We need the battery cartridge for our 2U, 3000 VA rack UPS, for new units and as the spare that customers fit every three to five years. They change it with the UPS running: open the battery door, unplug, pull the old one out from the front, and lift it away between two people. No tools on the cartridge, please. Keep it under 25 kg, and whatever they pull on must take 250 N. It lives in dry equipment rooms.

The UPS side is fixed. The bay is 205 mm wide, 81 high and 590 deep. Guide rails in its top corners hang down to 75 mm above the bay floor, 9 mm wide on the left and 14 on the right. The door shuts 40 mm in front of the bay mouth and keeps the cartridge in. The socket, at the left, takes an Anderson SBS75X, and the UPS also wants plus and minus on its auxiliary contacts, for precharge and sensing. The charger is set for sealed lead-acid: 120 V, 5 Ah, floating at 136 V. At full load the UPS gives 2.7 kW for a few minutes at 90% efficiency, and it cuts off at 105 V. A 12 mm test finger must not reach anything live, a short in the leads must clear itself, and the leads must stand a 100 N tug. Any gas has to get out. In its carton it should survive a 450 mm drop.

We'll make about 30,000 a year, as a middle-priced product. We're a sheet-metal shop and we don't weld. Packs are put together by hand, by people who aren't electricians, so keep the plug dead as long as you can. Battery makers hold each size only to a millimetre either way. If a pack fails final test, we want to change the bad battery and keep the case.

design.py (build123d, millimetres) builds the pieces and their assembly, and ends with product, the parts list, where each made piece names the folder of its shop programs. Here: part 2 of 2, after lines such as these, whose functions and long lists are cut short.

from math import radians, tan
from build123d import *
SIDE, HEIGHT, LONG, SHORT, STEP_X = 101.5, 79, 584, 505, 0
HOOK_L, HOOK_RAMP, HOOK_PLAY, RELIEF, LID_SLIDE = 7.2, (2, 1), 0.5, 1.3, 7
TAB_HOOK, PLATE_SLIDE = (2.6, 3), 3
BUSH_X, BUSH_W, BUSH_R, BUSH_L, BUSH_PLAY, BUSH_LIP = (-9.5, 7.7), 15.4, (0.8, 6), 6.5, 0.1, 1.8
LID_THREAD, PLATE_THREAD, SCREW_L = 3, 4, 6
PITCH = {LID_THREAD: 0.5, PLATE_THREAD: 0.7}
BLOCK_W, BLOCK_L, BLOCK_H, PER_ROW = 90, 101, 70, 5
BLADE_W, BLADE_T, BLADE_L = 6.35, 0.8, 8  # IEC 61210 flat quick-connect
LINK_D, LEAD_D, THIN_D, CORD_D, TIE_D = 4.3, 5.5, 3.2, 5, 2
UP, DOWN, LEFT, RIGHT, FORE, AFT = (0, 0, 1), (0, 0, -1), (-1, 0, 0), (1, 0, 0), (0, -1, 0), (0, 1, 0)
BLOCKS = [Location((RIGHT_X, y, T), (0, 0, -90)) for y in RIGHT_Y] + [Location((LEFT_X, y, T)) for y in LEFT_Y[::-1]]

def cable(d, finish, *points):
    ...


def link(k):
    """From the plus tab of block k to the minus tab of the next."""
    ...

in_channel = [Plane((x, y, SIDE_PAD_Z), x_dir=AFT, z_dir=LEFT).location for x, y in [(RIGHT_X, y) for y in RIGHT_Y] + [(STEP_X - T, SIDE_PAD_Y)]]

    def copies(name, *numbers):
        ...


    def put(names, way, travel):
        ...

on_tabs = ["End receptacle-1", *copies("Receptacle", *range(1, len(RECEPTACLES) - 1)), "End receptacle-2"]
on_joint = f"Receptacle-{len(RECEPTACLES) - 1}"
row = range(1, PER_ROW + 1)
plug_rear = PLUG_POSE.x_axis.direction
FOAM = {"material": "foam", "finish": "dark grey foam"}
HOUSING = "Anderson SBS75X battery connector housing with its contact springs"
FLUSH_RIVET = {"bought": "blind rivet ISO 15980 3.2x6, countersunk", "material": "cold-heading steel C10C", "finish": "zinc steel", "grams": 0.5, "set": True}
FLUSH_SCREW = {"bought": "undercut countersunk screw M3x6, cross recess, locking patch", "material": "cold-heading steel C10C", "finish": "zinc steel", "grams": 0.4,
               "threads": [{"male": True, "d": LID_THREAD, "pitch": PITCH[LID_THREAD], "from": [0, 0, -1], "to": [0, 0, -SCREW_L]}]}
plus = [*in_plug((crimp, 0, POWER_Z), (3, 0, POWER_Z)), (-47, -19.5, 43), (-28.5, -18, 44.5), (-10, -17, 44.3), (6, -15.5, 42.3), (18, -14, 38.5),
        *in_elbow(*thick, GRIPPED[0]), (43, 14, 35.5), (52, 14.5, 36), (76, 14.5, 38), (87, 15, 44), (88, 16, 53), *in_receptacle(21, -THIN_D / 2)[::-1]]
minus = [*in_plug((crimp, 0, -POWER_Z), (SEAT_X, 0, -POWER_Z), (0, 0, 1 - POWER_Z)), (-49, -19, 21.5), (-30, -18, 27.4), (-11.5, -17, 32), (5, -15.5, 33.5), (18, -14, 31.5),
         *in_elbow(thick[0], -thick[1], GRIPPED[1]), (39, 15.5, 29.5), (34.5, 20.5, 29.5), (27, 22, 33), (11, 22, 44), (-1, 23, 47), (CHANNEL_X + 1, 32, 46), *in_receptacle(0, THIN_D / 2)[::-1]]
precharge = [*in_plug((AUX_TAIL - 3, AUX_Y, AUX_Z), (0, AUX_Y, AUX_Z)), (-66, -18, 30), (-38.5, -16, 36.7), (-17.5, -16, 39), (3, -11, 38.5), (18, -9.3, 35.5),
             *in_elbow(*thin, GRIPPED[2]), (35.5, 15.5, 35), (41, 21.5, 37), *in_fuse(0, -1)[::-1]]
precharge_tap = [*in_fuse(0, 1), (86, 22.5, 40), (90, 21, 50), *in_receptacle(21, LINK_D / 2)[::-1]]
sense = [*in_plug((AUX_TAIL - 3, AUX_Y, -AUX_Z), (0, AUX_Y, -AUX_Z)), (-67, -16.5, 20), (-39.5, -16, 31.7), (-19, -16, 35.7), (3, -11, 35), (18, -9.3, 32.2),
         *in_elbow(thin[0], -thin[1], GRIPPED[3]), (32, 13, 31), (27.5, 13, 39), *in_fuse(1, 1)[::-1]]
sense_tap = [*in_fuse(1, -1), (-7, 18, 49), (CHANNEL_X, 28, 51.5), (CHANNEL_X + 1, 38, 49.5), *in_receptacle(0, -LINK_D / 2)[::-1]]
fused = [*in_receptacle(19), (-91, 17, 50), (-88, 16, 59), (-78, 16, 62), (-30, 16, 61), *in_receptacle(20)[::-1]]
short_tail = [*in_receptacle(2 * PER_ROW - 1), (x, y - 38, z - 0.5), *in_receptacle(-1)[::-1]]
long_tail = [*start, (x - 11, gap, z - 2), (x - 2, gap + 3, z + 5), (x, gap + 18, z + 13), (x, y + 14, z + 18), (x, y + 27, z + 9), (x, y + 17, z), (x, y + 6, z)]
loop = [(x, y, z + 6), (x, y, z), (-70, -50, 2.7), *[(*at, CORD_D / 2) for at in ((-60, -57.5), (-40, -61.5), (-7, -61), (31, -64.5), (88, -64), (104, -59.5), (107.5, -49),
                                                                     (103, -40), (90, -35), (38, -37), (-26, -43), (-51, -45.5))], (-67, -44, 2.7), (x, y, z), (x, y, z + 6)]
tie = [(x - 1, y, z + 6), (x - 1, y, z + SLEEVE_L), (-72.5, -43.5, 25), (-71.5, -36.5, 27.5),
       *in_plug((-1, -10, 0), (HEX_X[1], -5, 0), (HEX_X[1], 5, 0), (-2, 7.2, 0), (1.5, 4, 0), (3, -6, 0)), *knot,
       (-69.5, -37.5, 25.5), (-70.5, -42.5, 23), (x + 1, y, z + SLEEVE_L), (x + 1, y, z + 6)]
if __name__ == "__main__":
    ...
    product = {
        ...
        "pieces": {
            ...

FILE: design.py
            "End pad": {"folder": "end_pad", **FOAM},
            "Side pad": {"folder": "side_pad", **FOAM},
            "Side spacer": {"folder": "side_spacer", "material": "PC-ABS V0", "finish": "black plastic"},
            "Lid pad": {"folder": "lid_pad", **FOAM},
            "Wire guard": {"folder": "wire_guard", "material": "PC V0", "finish": "black plastic"},
            "Battery block": {"bought": "sealed lead-acid battery 12 V 5 Ah, high rate, 90 x 70 x 101, tabs 6.3 x 0.8", "material": "ABS V0", "finish": "#1c1c1e plastic", "grams": 1840},
            "Receptacle": {"bought": "insulated quick-connect crimp terminal 6.3 x 0.8 for 6 mm2", "material": "brass C260", "finish": "grey plastic", "grams": 2},
            "End receptacle": {"bought": "insulated quick-connect crimp terminal 6.3 x 0.8 for 8 mm2, oval sleeve for two wires", "material": "brass C260", "finish": "grey plastic", "grams": 3},
            "Link tab": {"bought": "insulated male quick-connect crimp terminal 6.3 x 0.8 for 6 mm2", "material": "brass C260", "finish": "grey plastic", "grams": 2},
            "Auxiliary fuse": {"bought": "in-line fuse 3 A 250 V DC, ceramic 5 x 20 with leads, sleeved", "finish": "black plastic", "grams": 1.5},
            "Fuse": {"bought": "fuse 40 A 150 V DC, sleeved, 14 x 32, tabs 6.3 x 0.8", "finish": "black plastic", "grams": 18},
            "Fuse clip": {"bought": "self-adhesive clip for 14 mm", "material": "PA6 V0", "finish": "black plastic", "grams": 1.5, "flexible": True},
            "Plug housing": {"bought": HOUSING, "material": "PC V0", "finish": "black plastic", "grams": 32},
            "Contact spring": {"bought": HOUSING, "material": "stainless spring steel 301", "finish": "stainless steel", "grams": 1, "flexible": True},
            "Power contact": {"bought": "Anderson SBS power contact for 6 mm2, silver-plated", "material": "copper", "finish": "silver", "grams": 6},
            # Only its retaining clip springs
            "Auxiliary contact": {"bought": "crimp socket contact, size 16, with retaining clip", "material": "brass C260", "finish": "gold", "grams": 0.6, "flexible": True},
            "Handle rivet": {"bought": "blind rivet ISO 15979 3.2x8", "material": "cold-heading steel C10C", "finish": "zinc steel", "grams": 0.6, "set": True},
            "Case rivet": FLUSH_RIVET,
            "Floor rivet": FLUSH_RIVET,
            "Plate screw": {"bought": "pan head screw JIS B 1111 M4x6, cross recess, locking patch", "material": "cold-heading steel C10C", "finish": "zinc steel", "grams": 1,
                            "threads": [{"male": True, "d": PLATE_THREAD, "pitch": PITCH[PLATE_THREAD], "from": [0, 0, 0], "to": [0, 0, -SCREW_L]}]},
            "Lid screw": FLUSH_SCREW,
            "Side screw": FLUSH_SCREW,
            "Wall screw": {"bought": "ISO7045 M3x4", "finish": "zinc steel"},
            "Lid insert": {"bought": "STANDOFF M3x4", "finish": "zinc steel"},
            "Plate insert": {"bought": "STANDOFF M4x4", "finish": "zinc steel"},
            "Label": {"bought": "self-adhesive label 35 x 13", "material": "PET", "finish": "white plastic", "grams": 0.1},
            "Warning label": {"bought": "self-adhesive label 150 x 10, printed: 22 kg, two people, hold the case from below before it is half out",
                              "material": "PET", "finish": "#f2c200 plastic", "grams": 0.2},
            "Loop sleeve": {"bought": "heat-shrink sleeve 6 x 13", "material": "PVC", "finish": "#e4e4e4 plastic", "grams": 0.2},
        },
        "bodies": {"case": ["Tray-1"]},
        "joins": [
            ["Lid insert-1", "Front wall-1", "press"], ["Plate insert-1", "Front wall-1", "press"],
            ["Label-1", "Front wall-1", "glue"], ["Warning label-1", "Lid-1", "glue"], ["Wire guard-1", "Tray-1", "glue"], ["Wire guard-2", "Lid-1", "glue"],
            ["Bulkhead-1", "Front wall-1", "glue"], ["Fuse clip-1", "Bulkhead-1", "glue"], ["Fuse-1", "Fuse clip-1", "clamp"], ["Elbow jaw-1", "Cable plate-1", "snap"],
            # A receptacle is pushed on, and grips its tab by its own spring
            *[[name, f"Battery block-{k // 2 + 1}" if k < 2 * len(BLOCKS) else "Fuse-1", "press"] for k, name in enumerate(on_tabs)], [on_joint, "Link tab-1", "press"],
            *[join for n in row for join in ([f"Spacer-{n}", f"Battery block-{PER_ROW + n}", "glue"], [f"Side pad-{n}", f"Battery block-{n}", "glue"])],
            ["Spacer-6", "Spacer-5", "glue"], ["Spacer-7", "Battery block-5", "glue"], ["Spacer-8", "Battery block-6", "glue"], ["Side pad-6", "Rear wall-1", "glue"],
            *[[f"Side spacer-{n}", f"Side pad-{n}", "press"] for n in range(1, len(in_channel) + 1)],
            *[join for n in (1, 2) for join in (
                [f"End pad-{n}", "Rear wall-1", "glue"], [f"End pad-{n + 2}", f"End pad-{n}", "glue"], [f"Lid pad-{n}", "Lid-1", "glue"],
                [f"Contact spring-{n}", f"Power contact-{n}", "snap"], [f"Auxiliary contact-{n}", "Plug housing-1", "snap"])],
        ],
        "cables": [
            # Links of 6 mm2, from block to block, from each row to the joint, and on to the fuse
            *[link(k) for k in range(len(BLOCKS) - 1) if k != PER_ROW - 1],
            *[cable(LINK_D, "black plastic", *way) for way in (short_tail, long_tail, fused)],
            # Power leads of 6 mm2, each in black sleeving that is shrunk on
            cable(LINK_D, "red plastic", *plus), cable(LEAD_D, "black rubber", *plus[1:-1]),
            cable(LINK_D, "black plastic", *minus), cable(LEAD_D, "black rubber", *minus[1:-1]),
            # Thin leads of 1.5 mm2 tap the end receptacles, each through a fuse of 3 A; the precharge limiter is in the UPS
            *[cable(THIN_D, "black rubber", *way) for way in (precharge, precharge_tap, sense, sense_tap)],
            # Pull loop, and the cord that hitches it to the plug's rear cross hole; their ends are sewn together under the sleeve
            cable(CORD_D, "white fabric", *loop), cable(TIE_D, "white fabric", *tie),
        ],
        "order": [
            {"group": "front", "steps": [{"put": ["Front wall-1"]}, put(["Lid insert-1"], UP, 10), put(["Plate insert-1"], FORE, 10),
                                         put(["Label-1"], FORE, 15), put(["Handle-1"], FORE, 15), put(copies("Handle rivet", 1, 2, 3, 4), FORE, 15)]},
            {"put": ["Tray-1"]}, put(["@front"], FORE, 20),
            put(copies("Case rivet", 1, 2), RIGHT, 15), put(copies("Case rivet", 3, 4), LEFT, 15), put(copies("Floor rivet", 1, 2, 3), DOWN, 15),
            {"put": ["Wire guard-1"], "path": [[15, 0, 0], [0, 0, 90]]},
            {"group": "plug", "steps": [{"put": ["Plug housing-1", *copies("Contact spring", 1, 2)]},
                                        put(copies("Power contact", 1, 2), plug_rear, 60), put(copies("Auxiliary contact", 1, 2), plug_rear, 65)]},
            {"group": "entry", "steps": [{"put": ["Cable plate-1"]}, {"put": ["Elbow-1"], "path": [[-BUSH_LIP, 0, 0], [0, -15, 0]]}, put(["Elbow jaw-1"], AFT, 15)]},
            {"put": ["@entry"], "path": [[-PLATE_SLIDE, 0, 0], [0, -30, 0]]}, put(["Plate screw-1"], FORE, 15),
            put(["@plug"], FORE, 40), put(["Loop sleeve-1"], UP, 20), {"put": copies("Auxiliary fuse", 1, 2), "path": [[0, 15, 0], [0, 0, 60]]},
            # The plus lead goes on the fuse in the empty tray
            {"group": "fuse", "steps": [{"put": ["Fuse-1"]}, put([on_tabs[-1]], RIGHT, 20), put(["Fuse clip-1"], AFT, 20), put(["Bulkhead-1"], AFT, 40)]},
            {"put": ["@fuse"], "path": [[0, 50, 0], [-20, 0, 0], [0, 0, 90]]},
            # The short row is dropped in, pushed under its ledge, and linked while the left half is empty
            *[{"put": [f"Battery block-{n}"], "path": [[-20, 0, 0], [0, 0, 90]]} for n in row],
            put(on_tabs[:2 * PER_ROW], UP, 70), put(copies("Side pad", *row), LEFT, 20), put(copies("Side spacer", *row), LEFT, 20), put(["Spacer-7"], UP, 70),
            # The long row is linked on the bench and slid in whole, along a shim that covers the side pads; then its front link goes on the fuse, from above
            {"group": "long row", "steps": [*[step for n in row for step in (
                put([f"Battery block-{PER_ROW + n}"], FORE, 20), put(on_tabs[2 * (PER_ROW + n - 1):2 * (PER_ROW + n)], UP, 60), put([f"Spacer-{n}"], FORE, 20))],
                put(["Spacer-6"], FORE, 20), put(["Spacer-8"], AFT, 20)]},
            put(["@long row"], AFT, LONG), {"put": [on_tabs[-2]], "path": [[-BLADE_L - 1, 0, 0], [0, 2, 0], [0, 0, 30]]},
            # A clamp presses the rear wall home against its pads
            {"group": "rear", "steps": [{"put": ["Rear wall-1"]}, put(copies("End pad", 1, 2), FORE, 20), put(copies("End pad", 3, 4), FORE, 20), put(["Side pad-6"], LEFT, 20),
                                        put(["Side spacer-6"], LEFT, 20)]},
            put(["@rear"], AFT, 110),
            put(copies("Wall screw", 1, 2, 3), AFT, 15), put(copies("Wall screw", 4, 5), RIGHT, 15), put(copies("Side screw", 1, 2), LEFT, 15),
            # The rows are joined last, above the tray, so that the plug is dead until then
            {"group": "joint", "steps": [{"put": ["Link tab-1"]}, put([on_joint], FORE, 20)]}, put(["@joint"], UP, 40),
            {"group": "lid", "steps": [{"put": ["Lid-1"]}, put(["Wire guard-2", *copies("Lid pad", 1, 2)], DOWN, 20), put(["Warning label-1"], FORE, 15)]},
            {"put": ["@lid"], "path": [[0, -LID_SLIDE, 0], [0, 0, 30]]}, put(["Lid screw-1"], UP, 15),
        ],
        "spec": {
            "size": [None, None, HEIGHT], "grams": 22300, "volts": 120, "watts": 3000,  # delivered, for some minutes
            "amps": {name: 29 for name in copies("Power contact", 1, 2)},
            "live": {name: 136 for name in copies("Power contact", 1, 2) + copies("Auxiliary contact", 1, 2)},
            # The UPS's own door retains the cartridge, and its bay earths the bare case
            "swap": {"pull": list(FORE), "grip": "Handle-1", "tools": False},
            "mates": [["Plug housing-1", "Anderson SBS75X"]],
            "loads": [{"on": "Handle-1", "newtons": 250, "way": list(FORE)}],
        },
    }
